**Background**

Research laboratories and test houses need to point and position heavy instruments, antennas and optical benches in all six directions. We are a small firm that builds such machines to order, one customer at a time, about 12 a year. We need a hexapod positioning platform: a top plate carried and moved by six legs of variable length on a common base.

**Goals**

- Carry a centred payload of 225 kg.
- From mid-travel, with the other axes at zero and the pivot in the middle of the top face, move ±100 mm in X, ±90 mm in Y and ±60 mm in Z. Turn ±14° in roll, ±13.5° in pitch and ±20° in yaw.
- Make steps of 50 µm in X and Y, and 25 µm in Z.
- Lift the full payload at 100 mm/s or more.
- Follow small motions up to 10 Hz.
- Hold the payload wherever it stands when power fails.
- Let a faulty leg be changed at the customer's site, without opening its motor.

**Constraints**

- Fit inside a circle of 1,000 mm, and stand no higher than 700 mm at mid-travel.
- Weigh no more than 75 kg without payload.
- Stand free on a laboratory floor or table without tipping. Some sites will want to fix it with M10 bolts.
- Payload adapters use M6 screws on a 50 mm grid and two 6 mm dowels.
- Drives and controller stand in a separate cabinet, outside this brief. They supply 48 V for motors, 24 V and 5 V for the rest, and at most 1.25 kW in all. All wiring must leave the base through connectors.
- The machine works indoors, in ordinary workshop dust.

---

**1. What each leg must do**

The payload and a moving top of about 17 kg give 242 × 9.81 / (6 × cos 30°) = 457 N a leg at mid-travel, say 460 N. I estimate 820 N in the worst pose, still to be tested. A leg's pieces must also bear its motor's peak, 3,250 N, in push and pull.

**2. Leg layout: 30° lean, 545 mm long**

Each pair of legs leans together in the upright plane of one base beam. Gimbal centres stand 312 mm either side of the beam's middle, ball centres 39.5 mm.

At 45° the same leg would put the gimbals 425 mm out, at a radius of 496 mm. That leaves less than 4 mm for the frame inside the 1,000 mm circle. An upright leg would hardly resist sideways force or yaw. At 30°, half of a leg's force acts sideways.

The extremes are X at 100 mm, where one leg grows to √(372.5² + 472²) = 601 mm (+56), and Z and roll, which shorten legs by about 51. I give ±62 mm to the buffers and ±60 to the limit signals.

**3. Joints: gimbal below, ball above**

With a ball at both ends, the cylinder could spin about its own axis and wind up its cables. A gimbal below stops that, and the ball above takes the remaining spin.

The gimbal is a steel cross on four shoulder screws in needle bearings. Legs can pass from push to pull, so play would show as lost motion. Each fitted bearing is gauged and gets a screw that preloads it by 0.002 to 0.004 mm.

The ball is 19 mm, hardened, between a bronze seat for push and the housing's lip for pull.

**4. Drive: motor in line, 2 mm lead**

A motor beside the barrel, on a belt, would shorten the leg. But it would put a stretching belt between motor and screw, and 57 mm of motor beside a barrel that also carries the scale. The height limit leaves room for an in-line motor, so the belt goes. Two cheek plates carry the leg's force past the motor to the gimbal.

The motor gives 0.42 N m, less 0.05 for drag:

- 2 mm lead: 0.37 × 2π × 0.9 / 0.002 = 1,046 N. This covers 820 N.
- 4 mm lead: 523 N. This does not.

At 3,600 rpm the leg moves at 120 mm/s. The 12 mm ball screw, rated 5.2 kN, lasts (5,200 / 460)³ = 1,440 million turns, or 2,900 km, at the mid-travel force. At 820 N it is 510 km, and the nut's preload, still to be counted, shortens both. Two angular-contact bearings take its thrust. A bellows coupling rated 2 N m carries the motor's 1.2 N m peak.

A spring-applied brake of 0.6 N m holds 0.6 × 2π / 0.002 = 1,885 N before friction helps.

**5. Barrel and rod**

The barrel is as long as its contents need: a 38 mm carrier, 62 mm of stroke each way, and a 5 mm buffer and 2.5 mm spigot at each end, 177 mm in all. One 36 mm bore guides the carrier and centres both end blocks.

The 18 mm rod is hollow, to swallow the screw. An 8 mm guide rod, 37 mm off the axis, stops it turning.

**6. Measuring the leg itself**

The motor encoder cannot see a slipping coupling or a worn nut. An optical scale under each barrel therefore measures the rod directly, to 1 µm. In a 50 µm step along X at mid-travel, every leg moves by at least 12 µm. A slender flexure pulls the read head along, so the guide rod's bending does not push it off its rail.

**7. Top plate: a steel star**

The legs meet the plate in three pairs, so it needs three arms. An 18 mm steel disc of the same reach weighs 40 kg, the star 16 kg.

Aluminium of equal stiffness would be 26 mm thick and 8 kg lighter. I keep steel for its payload threads, which are used at every change. The mass limit allows it.

I estimate a sag of 0.2 mm at the middle under full load. That gives a bounce near √(9.81 / 0.0002) / 2π = 35 Hz for the plate alone. Legs, joints and base give too, and lower it.

**8. Base: a welded ring that hides the cables**

A 25 mm aluminium plate filling the circle weighs 53 kg and leaves the wiring outside. A hexagon of 80 × 80 × 4 mm steel tube weighs about 21 kg and takes the cables inside.

The legs stand close to the three corner feet, so the beams mainly tie the corners together. Welding distorts the ring. Thick pads are therefore welded in, stress relieved, and milled to one plane.

**9. Cables**

Motor and encoder cables hang in free loops and plug into the beam below. Switch and read-head leads enter the rear beams through grommets. Each rear beam serves three legs through one power and three signal connectors.

**10. Making it: 12 machines, 72 legs a year**

- Frame: tubes sawn and mitred, pads laser-cut, all S235, painted. Seats and feet are milled after welding.
- Brackets and yokes: milled from 7075. Cheeks, motor and coupling housings, blocks and cap: milled from 6061. Anodised. Moulds or castings would not repay 72 sets. Pockets get corner radii for the cutter.
- Barrel: sawn from 6063 extrusion, then bored through. A year's need is 72 × 0.177 = 13 m.
- Rods, shaft, studs, carrier and rings: turned. The running faces of rods, shafts, balls and shoulder screws are ground.
- Top plate: laser-cut, ground on both faces, drilled, painted.
- Bought: motor kits, brakes, ball screws, bearings, bushes, couplings, rails, scales, switches, connectors.

**11. Assembly and service**

1. Weld, relieve, mill and coat the frame. Fit sockets, then the wired connectors through hand holes under the rear beams.
2. Close each motor at the bench, with brake, encoder and cables.
3. Build each leg on its bearing block: thrust bearings, screw, carrier, rod, barrel, cap, then coupling housing and motor.
4. Add cheeks and gimbal, then scale and read head.
5. Dowel the six angle blocks to the top plate and hold it over the base in a fixture.
6. For each leg, screw its bracket to the base and pin the leg into it with the rod run in. Screw the ball joint into the rod, run it out into its block, fit four screws and plug in the cables.

To change a leg, prop the plate. Release four plugs, a cable clip, four housing screws and two shoulder screws. The motor stays shut.

**12. Check against the brief**

- Payload 225 kg: 1,046 N rated against an estimated 820 N. To be tested.
- Travels: met, each axis alone. Strokes stay between −52 and +57 mm, the gimbals turn by up to 10° of 22°, and the balls by up to 17° of 38°. Extremes of several axes together are not all within reach.
- Steps: the scale resolves them. Friction and the gimbals' end play decide, so to be tested.
- Lifting speed: 120 × 598 / 532 = 135 mm/s at the top, the slowest place. Met, if the payload test confirms the leg force.
- 10 Hz: not shown. The stiffness of the whole machine must be worked out, then the motion tested.
- Power failure: 1,885 N against the estimated 820 N. To be tested with the payload.
- Leg change: met, with the motor shut. The new leg's cross must be shimmed to the bracket on site, and the machine calibrated again.
- Size: met, 909 mm circle and 635 mm high.
- Mass: estimated at 60 to 64 kg. To be weighed.
- Standing free: met for a low payload. With one axis moved at a time, its centre stays over 100 mm inside the line between two feet. Missed for a tall payload: before release, the greatest safe height of its centre must be worked out for combined axes and a sudden stop. Above that height the base must be bolted down with M10 at all three corners, and the leg forces in tilt checked against motors and brakes, which bolts do not relieve; such a payload cannot stand on a floor or table that takes no bolts. The bolts go in from above through the holes in the three corners, and each site chooses their length to suit its floor. The model does not yet include this height limit.
- M10 fixing, payload grid and connectors: met, with an 11 mm hole at each corner, M6 threads 50 mm apart, two 6 mm dowel holes and eight connectors.
- 1.25 kW: six motors at rated torque and full speed give 950 W at their shafts, leaving 300 W for losses, brakes and sensors. Peak torque at full speed would exceed the supply, so the drives must limit it. To be tested.
- Dust: wipers, gaskets and sealed ball bearings. The needle bearings and scales are open, and the rods have no bellows. To be tested; any that foul need covers.

Weak spots that remain:

- The scales do not see the plate's sag.
- The ball's lip bears pull on only 34 mm², or 96 N/mm² at peak. Its strength and wear are still to be checked.
- At the worst combination of stroke ends, I estimate that the balls keep only 0.3° of free swing. Before release this must be worked out with the tolerances of neck and lip; if it can vanish, the controller must bar those poses.
- The gimbals need gauging and selected screws, and keep 0.1 mm of end play along their pins.
- In pull, only four M4 screws hold a leg's cheeks to its yoke: 3,250 / 4 = 810 N each at peak. Whether friction holds that depends on their clamping force, not yet worked out; if it doesn't, the joint needs dowels.

design.py (build123d, millimetres) builds the pieces and their assembly, and ends with product, the parts list, where each made piece names the folder of its shop programs. Its other words: bodies: what moves as one, the first standing still; joins: how the copies of a body hold; joints: a tree, each at 0 in the pose drawn; stops: copies that meet at the end of a range; loops: pins that close a linkage; couples: gears, screws, belts and cables; cables: drawn only; order: each copy with the way it comes from, and how far; show: about six seconds of the product at work; carries: the load of its use; yearly: how many are made in a year; spec: the ratings, loads, sizes and flows of such a product; drives: what moves each axis; tools: tool points with their payload; unit: two parts of one bought reducer or screw; tolerances: datums, sizes and fits that matter, by piece. Part 1 of 4:

FILE: design.py
"""Hexapod positioning platform: six in-line electric cylinders between a welded base and a three-armed top plate."""

from math import acos, atan2, cos, hypot, radians, sin, sqrt, tan

from build123d import *


# ---------------------------------------------------------------- layout
HEIGHT = 635
LONG_SIDE, CORNER_SIDE = 688, 170  # outer edges of the base
TUBE, TUBE_R = 80, 7
TUBE_WALL = 4
INSET_PLATE, INSET_STOCK = 12, 3  # pads are let into each corner and welded; the frame is stress relieved, and then this much is milled off them
INSET_T, INSET_GAP = INSET_PLATE - INSET_STOCK, 0.1
FOOT_PROUD, SEAT_PROUD = 2, 1  # the finished pads stand out of the tubes, so that the base rests on its three corners and the brackets on the pads
TUBE_Z, SEAT_Z = FOOT_PROUD + TUBE / 2, FOOT_PROUD + TUBE + SEAT_PROUD
MITRE = 30
LEAN = 30  # of each leg from upright, in the plane of its beam
LEG_LENGTH = 545  # gimbal centre to ball centre at mid-stroke
FOOT_X, FOOT_Z = 312, 120  # gimbal centre, from the beam's middle and the floor
STROKE = 62  # each way
GIMBAL_SWING, INWARD_SWING, BALL_SWING = 25, 22, 38  # free swing; the worst ends of the six strokes ask for 20 at the gimbals and 37.7 at the balls
BEAM_TURNS = (0, 120, 240)
BEAM_Y = (LONG_SIDE + 2 * CORNER_SIDE) / (2 * sqrt(3)) - TUBE / 2
CORNER_Y = (2 * LONG_SIDE + CORNER_SIDE) / (2 * sqrt(3)) - TUBE / 2
BALL_Z = FOOT_Z + LEG_LENGTH * cos(radians(LEAN))

# Stations along a leg from its gimbal centre. A leg's z is its axis, +x its upper side, -y the read head's side.
S_CHEEK, S_MOTOR_BACK, S_SHIELD, S_STATOR_CASE = 13, 24, 64, 70
S_CRADLE, S_COUPLER, S_BLOCK, S_BARREL = 101, 113, 169, 198
S_CAP, S_SLEEVE, S_GUIDE, S_NOSE = 375, 400, 407, 419
S_CLAMP, S_STUD = 494, 503

PLAY = 0.04  # off each spigot
RUN = 0.03  # off each running shaft
LEAD_IN = 0.5
EDGE = 0.5  # chamfer at the seams between blocks
DEBURR = 0.3  # on cut edges that a hand meets
PITCH = {2: 0.4, 2.5: 0.45, 3: 0.5, 4: 0.7, 5: 0.8, 6: 1, 10: 1.5}  # ISO 261 coarse
CLEAR = {2: 2.4, 2.5: 2.9, 3: 3.4, 4: 4.5, 5: 5.5, 10: 11}  # ISO 273 medium
SINK = {2: 4.3, 3: 6.2, 4: 8.2, 5: 9.5}  # counterbores
DRILL_POINT = 140
DOWEL_D, DOWEL_L = 5, 10
DOWEL_SEAT, DOWEL_SLIP = DOWEL_D - 0.02, DOWEL_D + 0.05  # stock under- and oversize reamers


def square(pitch, z):
    return [(sx * pitch / 2, sy * pitch / 2, z) for sx, sy in ((1, 1), (-1, 1), (-1, -1), (1, -1))]


def ring(radius, angles, z):
    return [(radius * cos(radians(a)), radius * sin(radians(a)), z) for a in angles]


def moved(place, points):
    return [tuple((place * Pos(p)).position) for p in points]


def at_height(points, z):
    return [(x, y, z) for x, y, _ in points]


# ---------------------------------------------------------------- gimbal
PIVOT_Z = FOOT_Z - SEAT_Z
EAR_R, EAR_IN, EAR_OUT = 11, 19.5, 28
PIN_D, PIN_L, PIN_THREAD, PIN_THREAD_L, PIN_HEAD_D, PIN_HEAD_H = 8, 12, 6, 11, 13, 5.5  # the outline of ISO 7379
PIN_PILOT, PIN_NECK_D, PIN_NECK_L, PIN_RELIEF_D, PIN_RELIEF_L, PIN_KEY, PIN_KEY_DEPTH = PIN_D - 0.02, 4.6, 2.6, 7.6, 1, 4, 3.3
NEEDLE_OD, NEEDLE_L, NEEDLE_N, NEEDLE_WALL = 12, 8, 15, 0.5  # HK0808
NEEDLE_BORE = PIN_D + 0.02  # inside the needles of a cup that is pressed in: 8.013 to 8.035
NEEDLE_NEEDLE = (NEEDLE_OD - NEEDLE_BORE) / 2 - NEEDLE_WALL
PIN_JOURNAL = NEEDLE_BORE + 0.003  # ground in grades of 0.002; each fitted bearing is gauged and gets the grade that preloads it by 0.002 to 0.004
NEEDLE_SEAT = NEEDLE_OD - 0.04  # S7, for a drawn cup in aluminium; a shouldered mandrel sets it flush outside, 0.5 back from the thrust face
WASHER_OD, WASHER_ID, WASHER_T = 16, 10, 1  # bonded on the cross's spigots
END_PLAY, CROSS_SHIM = 0.1, 0.5  # fork, cross and washers are measured, and a shim of 0.3 to 0.7 under each washer sets this play and centres the cross
CROSS_ARM = EAR_IN - END_PLAY / 2 - WASHER_T - CROSS_SHIM
CROSS_END, CROSS_W, CROSS_FILLET, CROSS_PILOT, CROSS_TAP = 19.25, 16, 3.5, 2.8, 15.8
BRACKET_FRONT, BRACKET_BACK, BRACKET_TOE, BRACKET_H = -17, 33, 6, 26
WEDGE_BELOW = 24  # the wedge's face lies square to the leg, this far under the pivot
BRACKET_POCKET_X, BRACKET_POCKET_R = 6, 5.5
BRACKET_SEAT, BRACKET_TOE_SINK, BRACKET_TOE_SINK_D = 8, 2, 10.2
BRACKET_HEEL_HOLES = [(24, y, BRACKET_H) for y in (-11, 11)]
BRACKET_TOE_HOLES = [(-9.5, 0, BRACKET_TOE)]
BRACKET_DOWELS, BRACKET_DOWEL_DEPTH = [(-11, y, 0) for y in (-14, 14)], 4.5
PRY_Y, PRY_W, PRY_L, PRY_H = 19, 5, 7, 3  # notches under the heel, to lever the bracket off its dowels
YOKE_HALF, YOKE_TOP, CHEEK_TAP = 30, 22, 8.5
YOKE_GAP = 14.5  # from the pivot to the bridge between the ears, which the cross's other arms swing under
CHEEK_IN, CHEEK_T, CHEEK_W, CHEEK_FOOT_W, CHEEK_TAPER = 29, 6, 44, 24, 20
BUTTON_SINK = 2.2
YOKE_SCREWS = [(y, (S_CHEEK + YOKE_TOP) / 2) for y in (-5.5, 5.5)]
CRADLE_SCREWS = [(y, (S_CRADLE + S_COUPLER) / 2) for y in (-14, 0, 14)]
CHEEK_HOLES = [(CHEEK_T, y, s - S_CHEEK) for y, s in YOKE_SCREWS + CRADLE_SCREWS]

# ---------------------------------------------------------------- motor
MOTOR_SQUARE, MOTOR_BOLTS = 57, 47.14  # NEMA 23 face
CORNER_R, RELIEF_R, MOTOR_FLANGE, MOTOR_TAP = 3, 5.5, 10, 9.5
PILOT_D, MOTOR_PILOT_L, SPIGOT_L, RECESS_L = 32, 6, 2.5, 3
STATOR_OD, STATOR_STACK, STATOR_LEN, STATOR_GAP_D, STATOR_RIM, STATOR_SLOTS = 50, 14, 22, 35, 1.6, 18  # frameless motor
ROTOR_ID, ROTOR_L, STATOR_GAP, STATOR_POLES = 26, 18, 0.6, 20
S_STATOR, S_ROTOR, S_CAVITY = 79, 77, 98
STATOR_BORE, WINDING_BORE = STATOR_OD + 0.05, 48.4
MOTOR_BEARING = (8, 16, 5, 10.6)  # 688: bore, outside, width, inner ring
FRONT_LIP_D, REAR_LIP_D, S_REAR_BEARING = 13.5, 12, 67
MOTOR_JOURNAL = MOTOR_BEARING[0] + 0.005  # k5
MOTOR_SEAT = MOTOR_BEARING[1] + 0.02  # the outer rings are bonded while the wave washer preloads them
WAVE_OD, WAVE_ID, WAVE_T, WAVE_H, WAVE_FREE = 15.6, 12.8, 0.2, 0.9, 1.9
SHIELD_SPIGOT = 2
S_BRAKE = S_SHIELD - SHIELD_SPIGOT
BRAKE_OD, BRAKE_L, BRAKE_PCD, BRAKE_HOLE, BRAKE_SLEEVE, BRAKE_WIRE = 48, 25, 42, 3.2, 5, 1.3
BRAKE_DISC, BRAKE_PLATE, BRAKE_GAP, BRAKE_BORE, BRAKE_KH, BRAKE_HUB, BRAKE_HL = 4, 2.5, 0.1, 6, 1, 10.5, 8
BRAKE_COIL = BRAKE_DISC + BRAKE_PLATE + BRAKE_GAP
BRAKE_OUTLET = BRAKE_COIL + 0.3 * (BRAKE_L - BRAKE_COIL)
BRAKE_ANGLES = (30, 150, 270)
BRAKE_HOLES = ring(BRAKE_PCD / 2, BRAKE_ANGLES, 0)
TIE_HOLES, TIE_TAP = [(x, y, 0) for x in (-13.5, 13.5) for y in (-25, 25)], 10
LEAD_Y, LEAD_SLOT_W, LEAD_SLOT_L, LEAD_SLOT_R, LEAD_BUSH_WALL = 24, 9, 6, 2.5, 0.5
S_LUG, LUG_T, LUG_HOLE = 46, 8, 7  # the cover keeps its corners here; the motor screws' key passes through them
WINDOW_W = 18  # in the cover's wall, for the leads and the board's plug
BOX_W, BOX_L, BOX_H, BOX_TAP = 36, 65, 16, 5  # terminal box; its x runs across the motor, y up the leg and z outward
BOX_POCKET_W, BOX_POCKET_L, BOX_POCKET_Y, BOX_POCKET, BOX_POCKET_R = 26, 50, 6, 9, 4.5
BOX_COVER_HOLES, BOX_HOUSING_HOLES = [(x, 2.7, BOX_H) for x in (-6, 6)], [(x, 61, BOX_H) for x in (-14, 14)]
GASKET_W, GASKET_T, GASKET_SEAT_W, GASKET_SEAT = 33, 1, 33.6, 0.8  # squeezed by a fifth when the box's rims land
GLAND_THREAD, GLAND_PITCH, GLAND_THREAD_L, GLAND_HEX, GLAND_H = 12, 1.5, 7, 15, 21
POWER_GLAND, FEEDBACK_GLAND = (-4.5, 49, BOX_H), (7, 28, BOX_H)
COVER_FLOOR, COVER_RELIEF_D, COVER_RELIEF = 5.4, 31, 2
BOARD_D, BOARD_T, BOARD_HOLE, BOARD_PLUG_Y = 46, 1.6, 2.2, 20
BOARD_HOLES = ring(19, BRAKE_ANGLES, 0)
HEADER_W, HEADER_L, HEADER_H, BOARD_PLUG_W, BOARD_PLUG_L = 15.75, 4, 4.25, 13.75, 3  # JST GH, 10 way
S_BOARD = S_MOTOR_BACK + COVER_FLOOR
S_SHAFT, S_SHAFT_TIP = 36, 138
SENSE_MAGNET_D, SENSE_MAGNET_T = 6, 2.5  # 1.7 over the sensor's die, which then sees about 50 mT
HOLDER_OD, HOLDER_ID, HOLDER_L, S_HOLDER = 8, 6.05, 6, 34  # centres the magnet on the shaft's end
SHAFT_SHOULDER_D, SHAFT_COLLAR_D, SHAFT_COLLAR_L = 10.4, 28, 1.5
KEY_W, KEY_L, KEY_DEPTH, KEY_CHAMFER = 2, 8, 1.2, 0.2  # DIN 6885 A
KEYWAY_W = KEY_W - 0.02  # P9
S_KEY = S_BRAKE - BRAKE_HL / 2
DRIVE_D, COUPLING_D, COUPLING_L, COUPLING_HUB, S_COUPLING = 8, 25, 32, 11, 127
COUPLING_RING, COUPLING_SLIT, COUPLING_SCREW_Y, COUPLING_SCREW_SEAT = 8, 1, 8, 2.5  # each hub is keyed and clamped
COUPLING_SCREWS = (COUPLING_RING / 2, COUPLING_L - COUPLING_RING / 2)
S_MOTOR_KEY, S_SCREW_KEY = S_COUPLING + 5, S_COUPLING + COUPLING_L - 5
ROTOR_TURN = -115  # so turned, the upper clamp screw points at the access hole
MOTOR_NM, MOTOR_PEAK_NM, MOTOR_RPM, SCREW_EFFICIENCY = 0.42, 1.2, 3600, 0.9
DRAG_NM = 0.05  # of preloaded bearings and nut, seals and bushes

# ---------------------------------------------------------------- cylinder
BODY, BODY_BOLTS = 47, 32.5  # bolt square of ISO 15552, size 32
BODY_SCREW_L, S_LOWER_SCREW, GUIDE_SINK = 50, 159, 5.3
COUPLER_FLANGE, COUPLER_BORE = 14, 28
PLUG_D, PLUG_L, PLUG_COLLAR, PLUG_COLLAR_T, PLUG_SINK = 10, 8, 14, 3, 1.5  # DIN 908; its collar seats 1.5 before its tip would reach the coupling
S_PLUG = S_COUPLING + COUPLING_SCREWS[1]
S_CLIP, CLIP_W, CLIP_T, CLIP_OFFSET = 148, 8, 1, 9
CLIP_BORE = 2.8  # screwed shut, it squeezes the read head's cable
CLIP_X = -BODY / 2 - CLIP_T - CLIP_BORE / 2
S_LABEL, LABEL_W, LABEL_H, LABEL_T = 148, 40, 26, 0.5
THRUST_BEARING = (10, 26, 8, 15.1)  # 7000, 25 degrees
S_THRUST, THRUST_LIP_D = 171, 22
S_SHOULDER = S_THRUST + 2 * THRUST_BEARING[2]
RETAINER_D, RETAINER_L, RETAINER_HEX, RETAINER_NOSE_D, RETAINER_RECESS_D, FINE = 28, 7, 16, 25.6, 22, 1
LOCKNUT_D, LOCKNUT_L, LOCKNUT_NOSE_D = 18, 9, 14.5
SCREW_D, SCREW_LEAD, SCREW_COLLAR_D, SCREW_COLLAR_L, SCREW_TIP_D = 12, 2, 14, 4, 6
S_SCREW_END, S_LOCK_THREAD, S_THREAD_TOP, S_SCREW_TIP = 148, 160, 366, 378
TIP_BUSH_D, TIP_BUSH_L, ECLIP_GROOVE, ECLIP_OD, ECLIP_T = 12.8, 9, 5, 11, 0.7
NUT_D, NUT_L, NUT_NOSE_D, NUT_NOSE_L, S_NUT = 24, 28, 20, 8.5, 260
BARREL_BORE, BARREL_TAP = 36, 13  # bored through in one pass; the same bore centres block and cap
S_BREATHER, BREATHER_D, BREATHER_T, BREATHER_HOLE = 209, 8, 3, 6  # under the scale bar, below the wear band's travel
BREATHER_SEAT = BREATHER_D + 0.05
NIPPLE_Z, NIPPLE_D, NIPPLE_L, NIPPLE_DEPTH, GREASE_WAY = 28.5, 4, 4.5, 4, 1.8  # in the nut carrier; it feeds the ball nut's upper end
NIPPLE_SEAT = NIPPLE_D - 0.02
GREASE_STROKE, GREASE_THREAD = -50, 4  # at this stroke the nipple stands under a plugged port in the barrel's upper face, away from the scale
GROOVE_AT, GROOVE_R = 13.5, 1
SLOT_Y, SLOT_X, SLOT_D, SLOT_MOUTH = 5.5, 21.2, 4.2, 3  # round slots for 4 mm sensors
BUMPER_OD, BUMPER_ID, BUMPER_T = 35, 26, 5  # each can give 4 before metal meets
S_CARRIER = S_BARREL + SPIGOT_L + BUMPER_T + STROKE
S_GREASE = S_CARRIER + NIPPLE_Z + GREASE_STROKE
CARRIER_L = S_CAP - SPIGOT_L - BUMPER_T - STROKE - S_CARRIER
CARRIER_D, CARRIER_SEAT_D, CARRIER_FLANGE, CARRIER_WEB_D, CARRIER_WEB, RELIEF_L = 35, 31, 4.5, 14, 2.5, 2
CARRIER_NECK_D, CARRIER_NECK_L, CAP_RECESS_D, CAP_RECESS = 24, 7, 25, 6.5
MAGNET_T, BAND_D, BAND_ID, BAND_L, BAND_GAP = 4, BARREL_BORE - 0.15, 30, 16, 3  # the band has room to grow when warm, and bears before the rod can cock in its bush
BAND_FROM = CARRIER_FLANGE + MAGNET_T
BAND_TO = BAND_FROM + BAND_L + 0.2
S_ROD = S_NUT + NUT_L + NUT_NOSE_L + 0.5 + RELIEF_L + CARRIER_WEB
ROD_D, ROD_BORE, ROD_BORE_L, ROD_THREAD_L, ROD_FLATS, ROD_FLATS_L = 18, 13, 146, 12, 15, 15
TIP_THREAD, TIP_PITCH, TIP_TAP = 10, 1.25, 19  # rod end of ISO 15552, size 32
ROD_BUSH_OD, ROD_BUSH_L, S_ROD_BUSH, ROD_CLEAR = 20, 15, 384, 18.6
WIPER_OD, WIPER_H, S_WIPER, GUIDE_SPIGOT = 26, 5, 399.5, 2.3
CAP_GAP, SLEEVE_OD, SLEEVE_ID = 0.3, 10, 5.3
GUIDE_X, GUIDE_D, RIDGE_W, RIDGE_H, GUIDE_BUSH_OD, GUIDE_BUSH_L, S_GUIDE_ROD = -37, 8, 16, 21, 10, 12, 336
BUSH_OVERSIZE = 0.04  # wrapped bushes of ISO 3547 are sold so, and close to their nominal bore in an H7 seat
CLAMP_W, CLAMP_HOLE, CLAMP_SLIT, CLAMP_SLIT_END, CLAMP_SCREW_X, CLAMP_SINK = 18, 10.5, 2, -12, -27, 4  # it floats on the stud, to be lined up on the retracted leg

# ---------------------------------------------------------------- linear encoder and switches
S_BAR, BAR_L, BAR_W, BAR_T, BAR_RELIEF, BAR_TAP = 177, 222, 38, 6, 0.5, 7.5
BAR_X = -BODY / 2 - BAR_T
BAR_LOWER_SCREWS, BAR_UPPER_SCREWS = [(-7, 185), (7, 185)], [(0, 381), (0, 393)]
S_RAIL, RAIL_L, RAIL_Y, RAIL_W, RAIL_H, RAIL_SINK, RAIL_PITCH = 199, 195, 12, 7, 4.8, 2.3, 15  # miniature rail 7
RAIL_STATIONS = [S_RAIL + RAIL_PITCH * (k + 0.5) for k in range(RAIL_L // RAIL_PITCH)]
RAIL_SCREWS = RAIL_STATIONS[1:-1]
STOP_OD, STOP_ID, STOP_L = 4, 2.2, 3  # the rail's end screws stand on sleeves, and stop the carriage
S_CARRIAGE, CARRIAGE_L, CARRIAGE_W, CARRIAGE_H, CARRIAGE_GAP, CARRIAGE_TAP = 291, 22.5, 17, 8, 1.5, 2.5
CARRIAGE_SCREWS = [(RAIL_Y + y, S_CARRIAGE + s) for y in (-6, 6) for s in (-4, 4)]
S_TAPE, TAPE_L, TAPE_W, TAPE_T = 205, 170, 6, 0.2
HEAD_L, HEAD_W, HEAD_H, HEAD_SINK = 36, 13.5, 14, 2
RIDE_HEIGHT, HEAD_HOLE, HEAD_SCREW = 0.8, 3.2, 2.5  # set on a gauge within the 0.35 that the screws leave each way
HEAD_X, WEB_Y, WEB_T = BAR_X - TAPE_T - RIDE_HEIGHT, -2, 5
HEAD_SOCKET_D, HEAD_SOCKET_L, HEAD_THREAD, HEAD_PITCH, HEAD_PLUG_L = 8, 4, 6, 0.5, 13
HEAD_Y = WEB_Y - HEAD_W / 2
HEAD_SCREWS = [(HEAD_X - HEAD_H / 2, S_CARRIAGE + s) for s in (-15, 15)]
S_HEAD = S_CARRIAGE - HEAD_L / 2
S_SOCKET, SOCKET_L, SOCKET_NEAR, SOCKET_FAR, CARRIER_FILLET, PAD_GRIP = 312, 28, -8, 7, 2.5, 3.8
SOCKET_BORE = GUIDE_D + 1  # the guide rod's end floats in it, so only the rail guides the head
S_LINK, LINK_D, LINK_FOOT, LINK_GROOVE_D, LINK_GROOVE_W = 313, 4, 7, 3, 3.2  # the flexure's foot; a set screw bears in its groove
LINK_WAIST_D, LINK_WAIST_L, LINK_BLEND = 1.2, 30, 1.5  # 8 N a micron along the leg, 12 N a millimetre across it
LINK_THREAD, LINK_THREAD_L, LINK_TAP, LINK_SCREW = 3, 6, 7.5, 3
LIMITS, LIMIT_L, LIMIT_W, LIMIT_T = (-60, 60), 10, 3, 2  # strokes at which the read head meets its limit magnets
S_HOME, HOME_L, HOME_W, HOME_H, HOME_SOCKET_D, HOME_SOCKET_L = 219, 26, 16, 6, 8, 10
HOME_FOOT_D, HOME_FOOT_T, HOME_FOOT_Z = 3.9, 2.5, 7.5  # it drops through the slot's mouth crosswise, and holds after a quarter turn
SENSOR_PLUG_D, SENSOR_PLUG_L = 8.5, 17

# ---------------------------------------------------------------- upper joint and top plate
BALL_D, NECK_D, NECK_L, NECK_R, STUD_D, STUD_TAPER, STUD_THREAD_L, STUD_FLATS, STUD_FLATS_L = 19, 8, 14, 2, 15, 4, 25, 13, 8
STUD_RELIEF = 2.5  # a full radius, since the stud bends there
SOCKET_D, SOCKET_BELOW, SOCKET_ABOVE, SOCKET_CHAMFER, SOCKET_PILOT_D, SOCKET_PILOT_L = 40, 8, 10, 2, 26, 8
MOUTH_R, MOUTH_ANGLE, SOCKET_SINK, SOCKET_TAP, REGISTER_DEPTH = 8.9, 35, 3.3, 6.5, 10
SEAT_THREAD, SEAT_BORE, SEAT_SHOULDER, SEAT_TO, SEAT_HOLE = 22, 21, 2, 12, 6
SHIM_OD, SHIM_ID, SHIM_T = 20.8, 19.2, 0.2  # chosen so that the ball turns freely with the seat clamped
SEAT_FROM, SEAT_RELIEF = SEAT_SHOULDER + SHIM_T, SEAT_TO - 1 - RELIEF_L
LOCK_RING_L, LOCK_RING_HEX, LOCK_RING_NOSE_D = 5.5, 12, 20.4
BALL_GREASE_Z, BALL_GREASE_TAP = 18, 6.5  # grease goes in over the lock ring, and through the seat to the ball
SOCKET_HOLES = ring(16, (45, 135, 225, 315), 0)
TOP_T, ARM_W, ARM_R, ARM_BLEND, ARM_CORNER = 18, 135, 295, 80, 5  # of steel: the rated load sinks its middle by 0.2
WEDGE_TOP = HEIGHT - TOP_T - BALL_Z
WEDGE_IN, WEDGE_OUT, WEDGE_W, WEDGE_BOTTOM, WEDGE_TAP, WEDGE_DOWEL_DEPTH = -36.5, 13.5, 50, -3.5, 8.7, 5
WEDGE_HOLES = [(x, y, WEDGE_TOP) for x in (-27.5, 0.5) for y in (-18.5, 18.5)]
WEDGE_DOWELS = [(-13.5, y, WEDGE_TOP) for y in (-18.5, 18.5)]
TOP_SINK, GRID, GRID_THREAD, GRID_MARGIN, PAYLOAD_DOWEL = 9.5, 50, 6, 14, 6
PAYLOAD_DOWELS = [(x, GRID / 2, TOP_T) for x in (-1.5 * GRID, 1.5 * GRID)]

# ---------------------------------------------------------------- base fittings
NAMEPLATE_W, NAMEPLATE_H, NAMEPLATE_T = 110, 28, 1
POWER_CABLE, FEEDBACK_CABLE, SWITCH_CABLE, HEAD_CABLE, MOTOR_LEAD, SENSOR_LEAD = 6.5, 5.5, 4.5, 3, 1.4, 2
GROMMET_X, GROMMET_HOLE, GROMMET_OD, GROMMET_LIP = 250, 25, 31, 2.5
LANES, ROW = {SWITCH_CABLE: -3, HEAD_CABLE: 4}, 4.5  # a grommet grips two rows of leads, one for each leg
OUTLET_X, OUTLET_Z = 205, {POWER_CABLE: -16, FEEDBACK_CABLE: 16}  # each motor's two cables plug into the inner wall of its own beam
OUTLET_THREAD, OUTLET_PITCH, OUTLET_TAIL, OUTLET_HEX, OUTLET_H, OUTLET_DEPTH = 16, 1.5, 9, 19, 4, 9  # M12 sockets of IEC 61076-2
M12_THREAD, M12_INSERT_D, M12_NOSE_L, M12_D, M12_L = 12, 8.4, 8, 15, 40  # their plugs
POWER_SHELL, SIGNAL_SHELL = (36, 46), (25, 33)  # thread and flange of the base's connectors
CONNECTOR_PITCH, CONNECTOR_THREAD_L, CONNECTOR_H, CONNECTOR_NUT_H = 1.5, 9, 20, 7
CONNECTOR_FLANGE, CONNECTOR_BACK = 3, 12  # it is wired first, then pushed through from inside and held by its nut
CONNECTOR_FLAT, CONNECTOR_PLAY, CONNECTOR_FILLET = 1.3, 0.1, 2.5  # a flat so deep on its thread sits in a D-shaped hole, with the key uppermost
CONNECTOR_HOLES = [(x, -TUBE / 2, z) for x, z in ((-62, -9), (-21, 13), (21, 13), (62, -9))]  # on both rear beams
CONNECTOR_SHELLS = [POWER_SHELL] + 3 * [SIGNAL_SHELL]
EARTH_HOLE = [(17, -TUBE / 2, -18)]
HAND_X, HAND_HOLE, HAND_RECESS_D, BLANK_LIP = 38, 50, 58, 2  # two hand holes under each cluster of connectors
HAND_HOLES = [(x, 0, -TUBE / 2) for x in (-HAND_X, HAND_X)]
GROMMET_HOLES = [(x, TUBE / 2, 0) for x in (-GROMMET_X, GROMMET_X)]
OUTLET_HOLES = [(x, TUBE / 2, z) for x in (-OUTLET_X, OUTLET_X) for z in OUTLET_Z.values()]
SEAT_X, SEAT_W, SEAT_R = FOOT_X + BRACKET_FRONT - 7, 60, 5  # one seat pad runs from here, across both mitres, to the next beam
SOLE_L, SOLE_W, SOLE_Y, SOLE_R = 76, 46, -7, 8  # the foot pad
FLOOR_THREAD = 10
FLOOR_HOLES = [(x, 0, INSET_T) for x in (-25, 25)]  # for bolts from below
ANCHOR_ACCESS, FLOOR_DOWEL = 22, 8  # it stands free; where a site wants it fixed, each corner takes an M10 bolt from above and a dowel
ANCHOR_HOLE, FLOOR_DOWEL_HOLE = [(0, 0, INSET_T)], [(0, -18, INSET_T)]

# ---------------------------------------------------------------- frames
X, Y, Z = Vector(1, 0, 0), Vector(0, 1, 0), Vector(0, 0, 1)
SIDES = [(turn, hand) for turn in BEAM_TURNS for hand in (1, -1)]  # right-hand leg first
TILT = Rot(0, -LEAN, 0)
HALF_TURN = Rot(0, 0, 180)
BEAMS = [Rot(0, 0, turn) * Pos(0, -BEAM_Y, TUBE_Z) for turn in BEAM_TURNS]
CORNERS = [Rot(0, 0, turn + 60) * Pos(0, -CORNER_Y, TUBE_Z) for turn in BEAM_TURNS]
SEAT_PADS = [corner * Pos(0, 0, SEAT_Z - INSET_T - TUBE_Z) for corner in CORNERS]
FOOT_PADS = [corner * Pos(0, 0, INSET_T - TUBE_Z) * Rot(0, 180, 0) for corner in CORNERS]
OUTLETS = {d: [beam * Plane((hand * OUTLET_X, TUBE / 2, z), x_dir=-X, z_dir=Y).location for beam in BEAMS for hand in (1, -1)] for d, z in OUTLET_Z.items()}
FEET = [Rot(0, 0, turn) * Pos(hand * FOOT_X, -BEAM_Y, SEAT_Z) * Rot(0, 0, 90 - 90 * hand) for turn, hand in SIDES]
LEGS = [foot * Pos(0, 0, PIVOT_Z) * TILT for foot in FEET]
MOTORS = [leg * Rot(0, 0, 90 - 90 * hand) for leg, (_, hand) in zip(LEGS, SIDES)]  # the glands of every motor face inward
ROTORS = [leg * Rot(0, 0, ROTOR_TURN) for leg in LEGS]
BOX_PLACE = Plane((0, MOTOR_SQUARE / 2, S_MOTOR_BACK), x_dir=-X, z_dir=Y).location
BOXES = [motor * BOX_PLACE for motor in MOTORS]
BALLS = [leg * Pos(0, 0, LEG_LENGTH) for leg in LEGS]
WEDGES = [ball * TILT.inverse() for ball in BALLS]
TOP = Pos(0, 0, HEIGHT - TOP_T)

SEAT_TAPS = [p for foot in (FEET[0], FEET[3]) for p in moved(SEAT_PADS[0].inverse() * foot, at_height(BRACKET_HEEL_HOLES + BRACKET_TOE_HOLES, 0))]
SEAT_DOWELS = [p for foot in (FEET[0], FEET[3]) for p in moved(SEAT_PADS[0].inverse() * foot, BRACKET_DOWELS)]
CONNECTOR_PLACES = [Plane(p, x_dir=X, z_dir=-Y).location for p in CONNECTOR_HOLES]
TOP_HOLES = [p for wedge in WEDGES for p in at_height(moved(wedge, WEDGE_HOLES), TOP_T)]
TOP_DOWELS = [p for wedge in WEDGES for p in at_height(moved(wedge, WEDGE_DOWELS), 0)]


def on_an_arm(x, y):
    spots = [(Rot(0, 0, -turn) * Pos(x, y)).position for turn in BEAM_TURNS]
    return any(abs(p.X) < ARM_W / 2 - GRID_MARGIN and -GRID < -p.Y < BEAM_Y - WEDGE_W / 2 - GRID_MARGIN for p in spots)


PAYLOAD_HOLES = [(i * GRID, j * GRID, TOP_T) for j in range(-5, 6) for i in range(-5, 6) if on_an_arm(i * GRID, j * GRID)]

# ---------------------------------------------------------------- features
UP, DOWN = (Align.CENTER, Align.CENTER, Align.MIN), (Align.CENTER, Align.CENTER, Align.MAX)


def facing(points, normal):
    """Places on a face, z pointing out of it."""
    return [Plane(p, z_dir=normal).location for p in points]


def on_face(points, normal):
    return Locations(*facing(points, normal))


def bore(d, depth, lead=0):
    """A flat-bottomed hole, with a lead-in if asked."""
    Cylinder(d / 2, depth, align=DOWN, mode=Mode.SUBTRACT)
    if lead:
        Cone(d / 2, d / 2 + lead, lead, align=DOWN, mode=Mode.SUBTRACT)


def drilled(d, depth):
    bore(d, depth)
    with Locations((0, 0, -depth)):
        Cone(0, d / 2, d / 2 / tan(radians(DRILL_POINT / 2)), align=DOWN, mode=Mode.SUBTRACT)


def tapped(d, depth, pitch=None):
    """A blind thread at its major diameter, drilled two pitches deeper."""
    pitch = pitch or PITCH[d]
    drilled(d - pitch, depth + 2 * pitch)
    bore(d, depth)


def counterbored(d, depth, sink):
    bore(CLEAR[d], depth)
    bore(SINK[d], sink)


def spigot(d, length):
    """A register that stands on the current place, with its lead-in."""
    Cylinder((d - PLAY) / 2, length - LEAD_IN, align=UP)
    with Locations((0, 0, length - LEAD_IN)):
        Cone((d - PLAY) / 2, (d - PLAY) / 2 - LEAD_IN, LEAD_IN, align=UP)


def seam(part, *heights, size=EDGE):
    """Chamfers the outer edge of the faces at these heights."""
    faces = [f for f in part.faces().filter_by(Plane.XY) if any(abs(f.center().Z - z) < 1e-6 for z in heights)]
    chamfer([e for f in faces for e in f.outer_wire().edges()], size)


def half_section(points):
    """The section of a turned piece, from diameters and heights."""
    with BuildSketch(Plane.XZ) as section:
        Polygon(*[(d / 2, z) for d, z in points], align=None)
    return section.sketch


def turned(points):
    with BuildPart() as part:
        revolve(half_section(points), Axis.Z)
    return part.part


def sleeve(outer, inner, length, lead=0):
    if not lead:
        return turned([(inner, 0), (outer, 0), (outer, length), (inner, length)])
    return turned([(inner, 0), (outer - 2 * lead, 0), (outer, lead), (outer, length - lead), (outer - 2 * lead, length), (inner, length)])


def rounded_square(size):
    with BuildSketch() as outline:
        RectangleRounded(size, size, CORNER_R)
    return outline.sketch


def notched_square(size, bolts):
    """A square whose corners are cut back round its four bolts."""
    with BuildSketch() as outline:
        Rectangle(size, size)
        with GridLocations(bolts + size - 2 * RELIEF_R, bolts + size - 2 * RELIEF_R, 2, 2):
            RectangleRounded(size, size, RELIEF_R, mode=Mode.SUBTRACT)
    return outline.sketch


def tangent(point, centre, radius, side):
    """Where a line from the point touches the circle."""
    dx, dy = point[0] - centre[0], point[1] - centre[1]
    angle = atan2(dy, dx) + side * acos(radius / hypot(dx, dy))
    return centre[0] + radius * cos(angle), centre[1] + radius * sin(angle)


# ---------------------------------------------------------------- base
def mitred_tube(outer_length):
    """Square tube along x, its long side toward -y."""
    short = outer_length / 2 - TUBE * tan(radians(MITRE))
    with BuildPart() as tube:
        with BuildSketch(Plane.YZ):
            RectangleRounded(TUBE, TUBE, TUBE_R)
            RectangleRounded(TUBE - 2 * TUBE_WALL, TUBE - 2 * TUBE_WALL, TUBE_R - TUBE_WALL, mode=Mode.SUBTRACT)
        extrude(amount=outer_length / 2, both=True)
        for side in (1, -1):
            split(bisect_by=Plane((side * (outer_length / 2 + short) / 2, 0, 0), z_dir=(-side * cos(radians(MITRE)), -sin(radians(MITRE)), 0)))
    return tube.part


def seat_window(side):
    """Where the seat pad reaches into a beam's top wall; it runs out at the mitre."""
    with BuildSketch() as window:
        with Locations((side * (SEAT_X - INSET_GAP + SEAT_W / 2), 0)):
            RectangleRounded(SEAT_W, SEAT_W + 2 * INSET_GAP, SEAT_R)
    return window.sketch


def make_front_beam():
    with BuildPart() as beam:
        add(mitred_tube(LONG_SIDE))
        for side in (1, -1):
            extrude(Pos(0, 0, TUBE / 2) * seat_window(side), -TUBE_WALL, mode=Mode.SUBTRACT)
        with on_face(OUTLET_HOLES, Y):
            bore(OUTLET_THREAD, TUBE_WALL)
    return beam.part


def connector_hole(shell):
    d, _ = shell
    with BuildSketch() as hole:
        Circle(d / 2 + CONNECTOR_PLAY)
        with Locations((0, d / 2 - CONNECTOR_FLAT + CONNECTOR_PLAY)):
            Rectangle(d, d, align=(Align.CENTER, Align.MIN), mode=Mode.SUBTRACT)
        fillet(hole.vertices().group_by(Axis.Y)[-1], CONNECTOR_FILLET)
    return hole.sketch


def make_rear_beam():
    with BuildPart() as beam:
        add(make_front_beam())
        with on_face(GROMMET_HOLES, Y):
            bore(GROMMET_HOLE, TUBE_WALL)
        for place, shell in zip(CONNECTOR_PLACES, CONNECTOR_SHELLS):
            extrude(place * connector_hole(shell), -TUBE_WALL, mode=Mode.SUBTRACT)
        with on_face(EARTH_HOLE, -Y):
            bore(5, TUBE_WALL)
        with on_face(HAND_HOLES, -Z):
            bore(HAND_HOLE, TUBE_WALL)
            bore(HAND_RECESS_D, BLANK_LIP)
    return beam.part


def sole_outline(gap=0):
    with BuildSketch() as outline:
        with Locations((0, SOLE_Y)):
            RectangleRounded(SOLE_L + 2 * gap, SOLE_W + 2 * gap, SOLE_R + gap)
    return outline.sketch


def make_corner_tube():
    with BuildPart() as tube:
        add(mitred_tube(CORNER_SIDE))
        with Locations((0, 0, TUBE / 2)):  # for the seat pad
            Box(CORNER_SIDE, SEAT_W + 2 * INSET_GAP, TUBE_WALL, align=DOWN, mode=Mode.SUBTRACT)
        extrude(Pos(0, 0, -TUBE / 2) * sole_outline(INSET_GAP), TUBE_WALL, mode=Mode.SUBTRACT)
    return tube.part


def seat_outline():
    """It follows the corner tube, and turns into the end of each beam."""
    def edge(y):
        mitre = (CORNER_SIDE / 2 - (TUBE / 2 + y) * tan(radians(MITRE)), y)
        return [mitre, moved(CORNERS[0].inverse() * BEAMS[1], [(-SEAT_X, y, 0)])[0][:2]]

    half = edge(-SEAT_W / 2) + edge(SEAT_W / 2)[::-1]
    with BuildSketch() as outline:
        Polygon(*half, *[(-x, y) for x, y in reversed(half)], align=None)
        fillet([v for v in outline.vertices() if abs(abs(v.Y) - SEAT_W / 2) > 1e-6], SEAT_R)
    return outline.sketch


def make_seat_pad():
    """Carries both brackets of its corner."""
    with BuildPart() as pad:
        extrude(seat_outline(), INSET_T)
        seam(pad, INSET_T, size=DEBURR)
        with on_face(SEAT_TAPS, Z):
            bore(5, INSET_T)
        with on_face(SEAT_DOWELS, Z):
            bore(DOWEL_SLIP, INSET_T, LEAD_IN)
        with on_face(ANCHOR_HOLE, Z):
            bore(ANCHOR_ACCESS, INSET_T)
    return pad.part


def make_foot_pad():
    """Built with its sole up."""
    with BuildPart() as pad:
        extrude(sole_outline(), INSET_T)
        seam(pad, INSET_T, size=DEBURR)
        with on_face(FLOOR_HOLES, Z):
            bore(FLOOR_THREAD, INSET_T)
        with on_face(ANCHOR_HOLE, Z):
            bore(CLEAR[FLOOR_THREAD], INSET_T)
        with on_face(FLOOR_DOWEL_HOLE, Z):
            bore(FLOOR_DOWEL, INSET_T, LEAD_IN)
    return pad.part


def plate_outline(width, height):
    with BuildSketch() as outline:
        RectangleRounded(width, height, 1.5)
    return outline.sketch


def make_nameplate():
    with BuildPart() as plate:
        extrude(plate_outline(NAMEPLATE_W, NAMEPLATE_H), NAMEPLATE_T)
    return plate.part


# ---------------------------------------------------------------- gimbal
def bracket_side():
    pivot, toe, heel = (0, PIVOT_Z), (BRACKET_FRONT, BRACKET_TOE), (BRACKET_BACK, BRACKET_H)
    front, back = tangent(toe, pivot, EAR_R, -1), tangent(heel, pivot, EAR_R, 1)
    with BuildSketch(Plane.XZ) as side:
        with BuildLine():
            Polyline(front, toe, (BRACKET_FRONT, 0), (BRACKET_BACK, 0), heel, back)
            ThreePointArc(back, (0, PIVOT_Z + EAR_R), front)
        make_face()
    return side.sketch


def wedge_x(z):
    """Where the bracket's sloping face reaches this height."""
    return (WEDGE_BELOW + (z - PIVOT_Z) * cos(radians(LEAN))) / sin(radians(LEAN))


def toe_pocket():
    """Open to the front; its floor takes the toe screw."""
    with BuildSketch() as outline:
        with Locations((BRACKET_POCKET_X, 0)):
            RectangleRounded(2 * EAR_IN, 2 * EAR_IN, BRACKET_POCKET_R, align=(Align.MAX, Align.CENTER))
    return outline.sketch


def make_gimbal_bracket():
    top = PIVOT_Z + EAR_R
    with BuildPart() as bracket:
        extrude(bracket_side(), EAR_OUT, both=True)
        with BuildSketch(Plane.XZ):  # the gap between the ears
            Polygon((BRACKET_FRONT, BRACKET_TOE), (wedge_x(BRACKET_TOE), BRACKET_TOE), (wedge_x(BRACKET_H), BRACKET_H), (BRACKET_BACK, BRACKET_H), (BRACKET_BACK, top), (BRACKET_FRONT, top), align=None)
        extrude(amount=EAR_IN, both=True, mode=Mode.SUBTRACT)
        extrude(Pos(0, 0, BRACKET_TOE) * toe_pocket(), top, mode=Mode.SUBTRACT)
        for side in (Y, -Y):
            with on_face([side * EAR_OUT + Z * PIVOT_Z], side):
                bore(NEEDLE_SEAT, EAR_OUT - EAR_IN, LEAD_IN)
        with on_face(BRACKET_HEEL_HOLES, Z):
            counterbored(5, BRACKET_H, BRACKET_H - BRACKET_SEAT)
        with on_face(BRACKET_TOE_HOLES, Z):
            bore(CLEAR[5], BRACKET_TOE)
            bore(BRACKET_TOE_SINK_D, BRACKET_TOE_SINK)
        with on_face(BRACKET_DOWELS, -Z):
            bore(DOWEL_SEAT, BRACKET_DOWEL_DEPTH, 0.3)
        with BuildSketch():
            with Locations((BRACKET_BACK, -PRY_Y), (BRACKET_BACK, PRY_Y)):
                SlotOverall(2 * PRY_L, PRY_W)
        extrude(amount=PRY_H, mode=Mode.SUBTRACT)
    return bracket.part


def cross_outline(arm):
    with BuildSketch() as outline:
        Rectangle(2 * arm, CROSS_W)
        Rectangle(CROSS_W, 2 * arm)
        fillet(outline.vertices().sort_by_distance((0, 0, 0))[:4], CROSS_FILLET)
    return outline.sketch


def make_gimbal_cross():
    with BuildPart() as cross:
        extrude(cross_outline(CROSS_ARM), CROSS_W / 2, both=True)
        for side in (X, -X, Y, -Y):
            with on_face([side * CROSS_ARM], side):  # carries the shim and the thrust washer
                Cylinder((WASHER_ID - PLAY) / 2, CROSS_END - CROSS_ARM, align=UP)
        for side in (X, -X, Y, -Y):
            with on_face([side * CROSS_END], side):
                bore(PIN_THREAD - PITCH[PIN_THREAD], CROSS_END)
                bore(PIN_THREAD, CROSS_TAP)
                bore(PIN_D, CROSS_PILOT, 0.3)
    return cross.part


PIN_TOP, PIN_STEP, PIN_CHIP_ROOM = PIN_L + PIN_HEAD_H, CROSS_PILOT + 0.2, 1


def make_shoulder_screw():
    """z counts from the shoulder that seats in the cross. Its pilot passes the needles freely, and a taper leads the journal in."""
    root, relief = PIN_THREAD - 1.6 * PITCH[PIN_THREAD], PIN_L - PIN_RELIEF_L
    with BuildPart() as screw:
        revolve(half_section([(0, -PIN_THREAD_L), (root, -PIN_THREAD_L), (PIN_THREAD, 0.8 - PIN_THREAD_L), (PIN_THREAD, -PIN_NECK_L), (PIN_NECK_D, -PIN_NECK_L), (PIN_NECK_D, 0),
                              (PIN_PILOT - 0.6, 0), (PIN_PILOT, 0.3), (PIN_PILOT, PIN_STEP), (PIN_JOURNAL, PIN_STEP + 1), (PIN_JOURNAL, relief), (PIN_RELIEF_D, relief), (PIN_RELIEF_D, PIN_L),
                              (PIN_HEAD_D, PIN_L), (PIN_HEAD_D, PIN_TOP - 0.5), (PIN_HEAD_D - 1, PIN_TOP), (0, PIN_TOP)]), Axis.Z)
        with Locations((0, 0, PIN_TOP)):
            drilled(PIN_KEY - 0.1, PIN_KEY_DEPTH + PIN_CHIP_ROOM)
        extrude(hexagon(PIN_KEY, PIN_TOP), -PIN_KEY_DEPTH, mode=Mode.SUBTRACT)
    return screw.part


def yoke_side():
    with BuildSketch(Plane.YZ) as side:
        Circle(EAR_R)
        Rectangle(2 * EAR_R, YOKE_TOP, align=(Align.CENTER, Align.MIN))
    return side.sketch


def make_yoke():
    with BuildPart() as yoke:
        extrude(yoke_side(), YOKE_HALF, both=True)
        with Locations((0, 0, YOKE_GAP)):
            Box(2 * EAR_IN, 2 * EAR_R, YOKE_GAP + EAR_R, align=DOWN, mode=Mode.SUBTRACT)
        with Locations((0, 0, S_CHEEK)):
            with GridLocations(EAR_OUT + YOKE_HALF, 0, 2, 1):
                Box(YOKE_HALF - EAR_OUT, 2 * EAR_R, S_CHEEK + EAR_R, align=DOWN, mode=Mode.SUBTRACT)
        for side in (X, -X):
            with on_face([side * EAR_OUT], side):
                bore(NEEDLE_SEAT, EAR_OUT - EAR_IN, LEAD_IN)
            with on_face([(side.X * YOKE_HALF, y, s) for y, s in YOKE_SCREWS], side):
                tapped(4, CHEEK_TAP)
    return yoke.part


def cheek_outline():
    length = S_COUPLER - S_CHEEK
    half = [(CHEEK_FOOT_W / 2, 0), (CHEEK_FOOT_W / 2, 5), (CHEEK_W / 2, CHEEK_TAPER), (CHEEK_W / 2, length)]
    with BuildSketch(Plane.YZ) as outline:
        Polygon(*half, *[(-y, z) for y, z in reversed(half)], align=None)
        fillet([v for v in outline.vertices() if 1 < v.Y < length - 1], 8)
    return outline.sketch


def make_cheek():
    rebate = YOKE_HALF - CHEEK_IN
    with BuildPart() as cheek:
        extrude(cheek_outline(), CHEEK_T)
        for low, high in ((S_CHEEK, YOKE_TOP), (S_CRADLE, S_COUPLER)):  # the shoulders carry the leg's load
            with Locations((rebate / 2, 0, low - S_CHEEK)):
                Box(rebate, CHEEK_W, high - low, align=UP, mode=Mode.SUBTRACT)
        with on_face(CHEEK_HOLES, X):
            counterbored(4, CHEEK_T, BUTTON_SINK)
    return cheek.part


def cradle_outline():
    with BuildSketch() as outline:
        RectangleRounded(2 * YOKE_HALF, MOTOR_SQUARE, CORNER_R)
    return outline.sketch


def make_cradle_plate():
    thick = S_COUPLER - S_CRADLE
    with BuildPart() as plate:
        extrude(cradle_outline(), thick)
        for z, side in ((thick, Z), (0, -Z)):
            with on_face([(0, 0, z)], side):
                bore(PILOT_D, thick, LEAD_IN)
        with on_face(square(MOTOR_BOLTS, thick), Z):
            bore(CLEAR[5], thick)
        for side in (X, -X):
            with on_face([(side.X * YOKE_HALF, y, s - S_CRADLE) for y, s in CRADLE_SCREWS], side):
                tapped(4, CHEEK_TAP)
    return plate.part


# ---------------------------------------------------------------- motor
def box_taps(holes, station):
    """Where the terminal box's screws enter the piece that begins at this station."""
    return moved(Pos(0, 0, -station) * BOX_PLACE, at_height(holes, 0))


def make_motor_housing():
    length = S_CRADLE - S_STATOR_CASE
    with BuildPart() as housing:
        extrude(notched_square(MOTOR_SQUARE, MOTOR_BOLTS), length - MOTOR_FLANGE)
        extrude(Pos(0, 0, length - MOTOR_FLANGE) * rounded_square(MOTOR_SQUARE), MOTOR_FLANGE)
        seam(housing, length)
        with Locations((0, 0, length)):
            spigot(PILOT_D, MOTOR_PILOT_L)
        with on_face([(0, 0, 0)], -Z):
            bore(STATOR_BORE, S_STATOR + STATOR_STACK - S_STATOR_CASE, LEAD_IN)
            bore(WINDING_BORE, S_CAVITY - S_STATOR_CASE)
            bore(FRONT_LIP_D, length + MOTOR_PILOT_L)
        with on_face([(0, 0, S_CAVITY - S_STATOR_CASE)], -Z):
            bore(MOTOR_SEAT, S_CRADLE + MOTOR_BEARING[2] - S_CAVITY, LEAD_IN)
        with on_face(square(MOTOR_BOLTS, length), Z):
            bore(CLEAR[5], MOTOR_FLANGE)
        with on_face(TIE_HOLES, -Z):
            tapped(3, TIE_TAP)
        with on_face(box_taps(BOX_HOUSING_HOLES, S_STATOR_CASE), Y):
            tapped(2.5, BOX_TAP)
    return housing.part


def lead_slot():
    with BuildSketch() as slot:
        with Locations((0, LEAD_Y)):
            RectangleRounded(LEAD_SLOT_W, LEAD_SLOT_L, LEAD_SLOT_R)
    return slot.sketch

def make_end_shield():
    """Steel, since the brake disc rubs on its back."""
    thick = S_STATOR_CASE - S_SHIELD
    top = thick + SHIELD_SPIGOT
    with BuildPart() as shield:
        extrude(notched_square(MOTOR_SQUARE, MOTOR_BOLTS), thick)
        for z, side in ((thick, Z), (0, -Z)):
            with on_face([(0, 0, z)], side):
                spigot(STATOR_BORE, SHIELD_SPIGOT)
        with on_face([(0, 0, top)], Z):
            bore(MOTOR_SEAT, MOTOR_BEARING[2] + WAVE_H, LEAD_IN)
            bore(REAR_LIP_D, top + SHIELD_SPIGOT)
        with on_face(at_height(BRAKE_HOLES, top), Z):
            bore(3, top + SHIELD_SPIGOT)
        with on_face(at_height(TIE_HOLES, thick), Z):
            bore(CLEAR[3], thick)
        extrude(lead_slot(), top, both=True, mode=Mode.SUBTRACT)
    return shield.part


def make_motor_cover():
    length, lug = S_SHIELD - S_MOTOR_BACK, S_LUG - S_MOTOR_BACK
    with BuildPart() as cover:
        extrude(notched_square(MOTOR_SQUARE, MOTOR_BOLTS), length)
        extrude(Pos(0, 0, lug) * rounded_square(MOTOR_SQUARE), LUG_T)
        with on_face(square(MOTOR_BOLTS, lug + LUG_T), Z):
            bore(LUG_HOLE, LUG_T)
        with on_face([(0, 0, length)], Z):
            bore(STATOR_BORE, length - COVER_FLOOR, LEAD_IN)
            bore(COVER_RELIEF_D, length - COVER_FLOOR + COVER_RELIEF)
        with Locations((0, 0, COVER_FLOOR)):  # open to the joint face, so that the cover slides off past the leads
            Box(WINDOW_W, MOTOR_SQUARE, length, align=(Align.CENTER, Align.MIN, Align.MIN), mode=Mode.SUBTRACT)
        with on_face(at_height(TIE_HOLES, length), Z):
            bore(CLEAR[3], length)
        with on_face(BOARD_HOLES, -Z):
            bore(2, COVER_FLOOR)
        with on_face(box_taps(BOX_COVER_HOLES, S_MOTOR_BACK), Y):
            tapped(2.5, BOX_TAP)
    return cover.part


BOX_HOLES, GLAND_HOLES = BOX_COVER_HOLES + BOX_HOUSING_HOLES, [POWER_GLAND, FEEDBACK_GLAND]
FROM_END = (Align.CENTER, Align.MIN)


def box_outline():
    with BuildSketch() as outline:
        Rectangle(BOX_W, BOX_L, align=FROM_END)
    return outline.sketch


def box_pocket():
    with BuildSketch() as outline:
        with Locations((0, BOX_POCKET_Y)):
            RectangleRounded(BOX_POCKET_W, BOX_POCKET_L, BOX_POCKET_R, align=FROM_END)
    return outline.sketch


def make_terminal_box():
    """Closes the cover's window, and holds the motor's two cables. It goes on at the bench, and stays shut when the leg is changed."""
    with BuildPart() as box:
        extrude(box_outline(), BOX_H)
        seam(box, BOX_H)
        Box(GASKET_SEAT_W, BOX_L, GASKET_SEAT, align=(*FROM_END, Align.MIN), mode=Mode.SUBTRACT)
        extrude(box_pocket(), BOX_POCKET, mode=Mode.SUBTRACT)
        with on_face(GLAND_HOLES, Z):
            bore(GLAND_THREAD, BOX_H - BOX_POCKET)
        with on_face(BOX_HOLES, Z):
            bore(CLEAR[2.5], BOX_H)
    return box.part


def gasket_outline():
    with BuildSketch() as outline:
        Rectangle(GASKET_W, BOX_L, align=FROM_END)
        add(box_pocket(), mode=Mode.SUBTRACT)
        with Locations(*at_height(BOX_HOLES, 0)):
            Circle(CLEAR[2.5] / 2, mode=Mode.SUBTRACT)
    return outline.sketch


def make_box_gasket():
    with BuildPart() as gasket:
        extrude(gasket_outline(), GASKET_T)
    return gasket.part


def shaft_profile():
    """Diameters and heights of the motor shaft, from the magnet's end to the coupling's."""
    journal, brake, hub, end = MOTOR_JOURNAL, BRAKE_BORE - 0.02, ROTOR_ID - RUN, DRIVE_D - 0.02
    rear, collar, front = S_REAR_BEARING + MOTOR_BEARING[2], S_ROTOR + ROTOR_L, S_CRADLE + MOTOR_BEARING[2]
    steps = [(0, S_SHAFT), (brake - 0.6, S_SHAFT), (brake, S_SHAFT + 0.3), (brake, S_REAR_BEARING - 1),
             (journal - 1, S_REAR_BEARING - 1), (journal, S_REAR_BEARING - 0.5), (journal, rear), (SHAFT_SHOULDER_D, rear), (SHAFT_SHOULDER_D, S_ROTOR - 0.5),
             (hub - 1, S_ROTOR - 0.5), (hub, S_ROTOR), (hub, collar), (SHAFT_COLLAR_D, collar), (SHAFT_COLLAR_D, collar + SHAFT_COLLAR_L),
             (SHAFT_SHOULDER_D, collar + SHAFT_COLLAR_L), (SHAFT_SHOULDER_D, S_CRADLE), (journal, S_CRADLE), (journal, front), (end, front + 1),
             (end, S_SHAFT_TIP - 0.5), (end - 1, S_SHAFT_TIP), (0, S_SHAFT_TIP)]
    return [(d, s - S_SHAFT) for d, s in steps]


def keyway(d, z):
    """Its floor, on the -y side of a shaft of this diameter."""
    with BuildSketch(Plane.XZ.offset(d / 2 - KEY_DEPTH)) as floor:
        with Locations((0, z)):
            SlotOverall(KEY_L, KEYWAY_W, rotation=90)
    return floor.sketch


SHAFT_KEYS = [(BRAKE_BORE, S_KEY - S_SHAFT), (DRIVE_D, S_MOTOR_KEY - S_SHAFT)]


def make_motor_shaft():
    with BuildPart() as shaft:
        revolve(half_section(shaft_profile()), Axis.Z)
        for d, z in SHAFT_KEYS:
            extrude(keyway(d, z), KEY_W, mode=Mode.SUBTRACT)
    return shaft.part


def make_magnet_holder():
    with BuildPart() as holder:
        Cylinder(HOLDER_OD / 2, HOLDER_L, align=UP)
        with Locations((0, 0, HOLDER_L)):
            bore(HOLDER_ID, HOLDER_L, 0.3)
    return holder.part


def make_encoder_board():
    with BuildPart() as board:
        Cylinder(BOARD_D / 2, BOARD_T, align=UP)
        with on_face(BOARD_HOLES, -Z):
            bore(BOARD_HOLE, BOARD_T)
    return board.part


# ---------------------------------------------------------------- cylinder
PLUG_HOLE = [(0, -BODY / 2, S_PLUG - S_COUPLER)]
CLIP_HOLE = [(-BODY / 2, 0, S_CLIP + CLIP_OFFSET - S_COUPLER)]


def make_coupling_housing():
    length = S_BLOCK - S_COUPLER
    with BuildPart() as housing:
        extrude(rounded_square(MOTOR_SQUARE), COUPLER_FLANGE)
        seam(housing, 0, COUPLER_FLANGE)
        extrude(rounded_square(BODY), length)
        seam(housing, length)
        with on_face([(0, 0, 0)], -Z):
            spigot(PILOT_D, SPIGOT_L)
        with on_face([(0, 0, length)], Z):
            bore(COUPLER_BORE, length + SPIGOT_L)
            bore(PILOT_D, RECESS_L, LEAD_IN)
        with on_face(square(BODY_BOLTS, 0), -Z):
            counterbored(5, length, S_LOWER_SCREW - S_COUPLER)
        with on_face(square(MOTOR_BOLTS, 0), -Z):
            tapped(5, MOTOR_TAP)
        with on_face(PLUG_HOLE, -Y):
            bore(PLUG_D, BODY / 2)
            bore(PLUG_COLLAR + 1, PLUG_SINK)
        with on_face(CLIP_HOLE, -X):
            bore(4, BODY / 2)
    return housing.part


def make_rating_plate():
    with BuildPart() as plate:
        extrude(plate_outline(LABEL_W, LABEL_H), LABEL_T)
    return plate.part


BLOCK_BAR_HOLES = [(-BODY / 2, y, s - S_BLOCK) for y, s in BAR_LOWER_SCREWS]


def make_bearing_block():
    length, top = S_BARREL - S_BLOCK, S_BARREL + SPIGOT_L
    with BuildPart() as block:
        extrude(rounded_square(BODY), length)
        seam(block, 0, length)
        with on_face([(0, 0, 0)], -Z):
            spigot(PILOT_D, SPIGOT_L)
        with Locations((0, 0, length)):
            spigot(BARREL_BORE, SPIGOT_L)
        with Locations((0, 0, length + SPIGOT_L)):
            bore(RETAINER_D, top - S_SHOULDER)
            bore(RETAINER_D - FINE, top - S_SHOULDER + 2 * FINE)
            bore(THRUST_BEARING[1], top - S_THRUST)
            bore(THRUST_LIP_D, length + 2 * SPIGOT_L)
        with Locations((0, 0, S_SHOULDER - 2 * FINE - S_BLOCK)):
            bore(THRUST_BEARING[1], 1, 0.4)
        with on_face(square(BODY_BOLTS, length), Z):
            bore(CLEAR[5], length)
        with on_face(BLOCK_BAR_HOLES, -X):
            tapped(4, BAR_TAP)
    return block.part


def make_bearing_retainer():
    """Its nose presses the outer rings only."""
    with BuildPart() as retainer:
        revolve(half_section([(RETAINER_RECESS_D, 0), (RETAINER_NOSE_D, 0), (RETAINER_NOSE_D, 0.8), (RETAINER_D - 1.4, 0.8), (RETAINER_D, 1.5), (RETAINER_D, RETAINER_L - 0.7),
                              (RETAINER_D - 1.4, RETAINER_L), (0, RETAINER_L), (0, 1), (RETAINER_RECESS_D, 1)]), Axis.Z)
        with BuildSketch():
            RegularPolygon(RETAINER_HEX / 2, 6, major_radius=False)
        extrude(amount=RETAINER_L, mode=Mode.SUBTRACT)
    return retainer.part


def barrel_section(inside=BARREL_BORE):
    with BuildSketch() as section:
        RectangleRounded(BODY, BODY, CORNER_R)
        Circle(inside / 2, mode=Mode.SUBTRACT)
        with GridLocations(BODY_BOLTS, BODY_BOLTS, 2, 2):
            Circle((5 - PITCH[5]) / 2, mode=Mode.SUBTRACT)
        with PolarLocations(BODY / 2, 4):
            with Locations((0, GROOVE_AT), (0, -GROOVE_AT)):
                Circle(GROOVE_R, mode=Mode.SUBTRACT)
        with Locations((SLOT_X, SLOT_Y), (SLOT_X, -SLOT_Y)):
            Circle(SLOT_D / 2, mode=Mode.SUBTRACT)
            Rectangle(SLOT_D, SLOT_MOUTH, align=(Align.MIN, Align.CENTER), mode=Mode.SUBTRACT)
    return section.sketch


BREATHER_MOUTH, GREASE_PORT = [(-BODY / 2, 0, S_BREATHER - S_BARREL)], [(BODY / 2, 0, S_GREASE - S_BARREL)]


def make_barrel():
    length = S_CAP - S_BARREL
    with BuildPart() as barrel:
        extrude(barrel_section(), length)
        for z, side in ((length, Z), (0, -Z)):
            with on_face([(0, 0, z)], side):
                bore(BARREL_BORE, RECESS_L, LEAD_IN)
            with on_face(square(BODY_BOLTS, z), side):
                bore(5, BARREL_TAP)
        with on_face(BREATHER_MOUTH, -X):
            bore(BREATHER_SEAT, BREATHER_T, 0.3)
            bore(BREATHER_HOLE, BODY / 2)
        with on_face(GREASE_PORT, X):
            bore(GREASE_THREAD, BODY / 2)
    return barrel.part


CAP_BAR_HOLES = [(-BODY / 2, y, s - S_CAP) for y, s in BAR_UPPER_SCREWS]
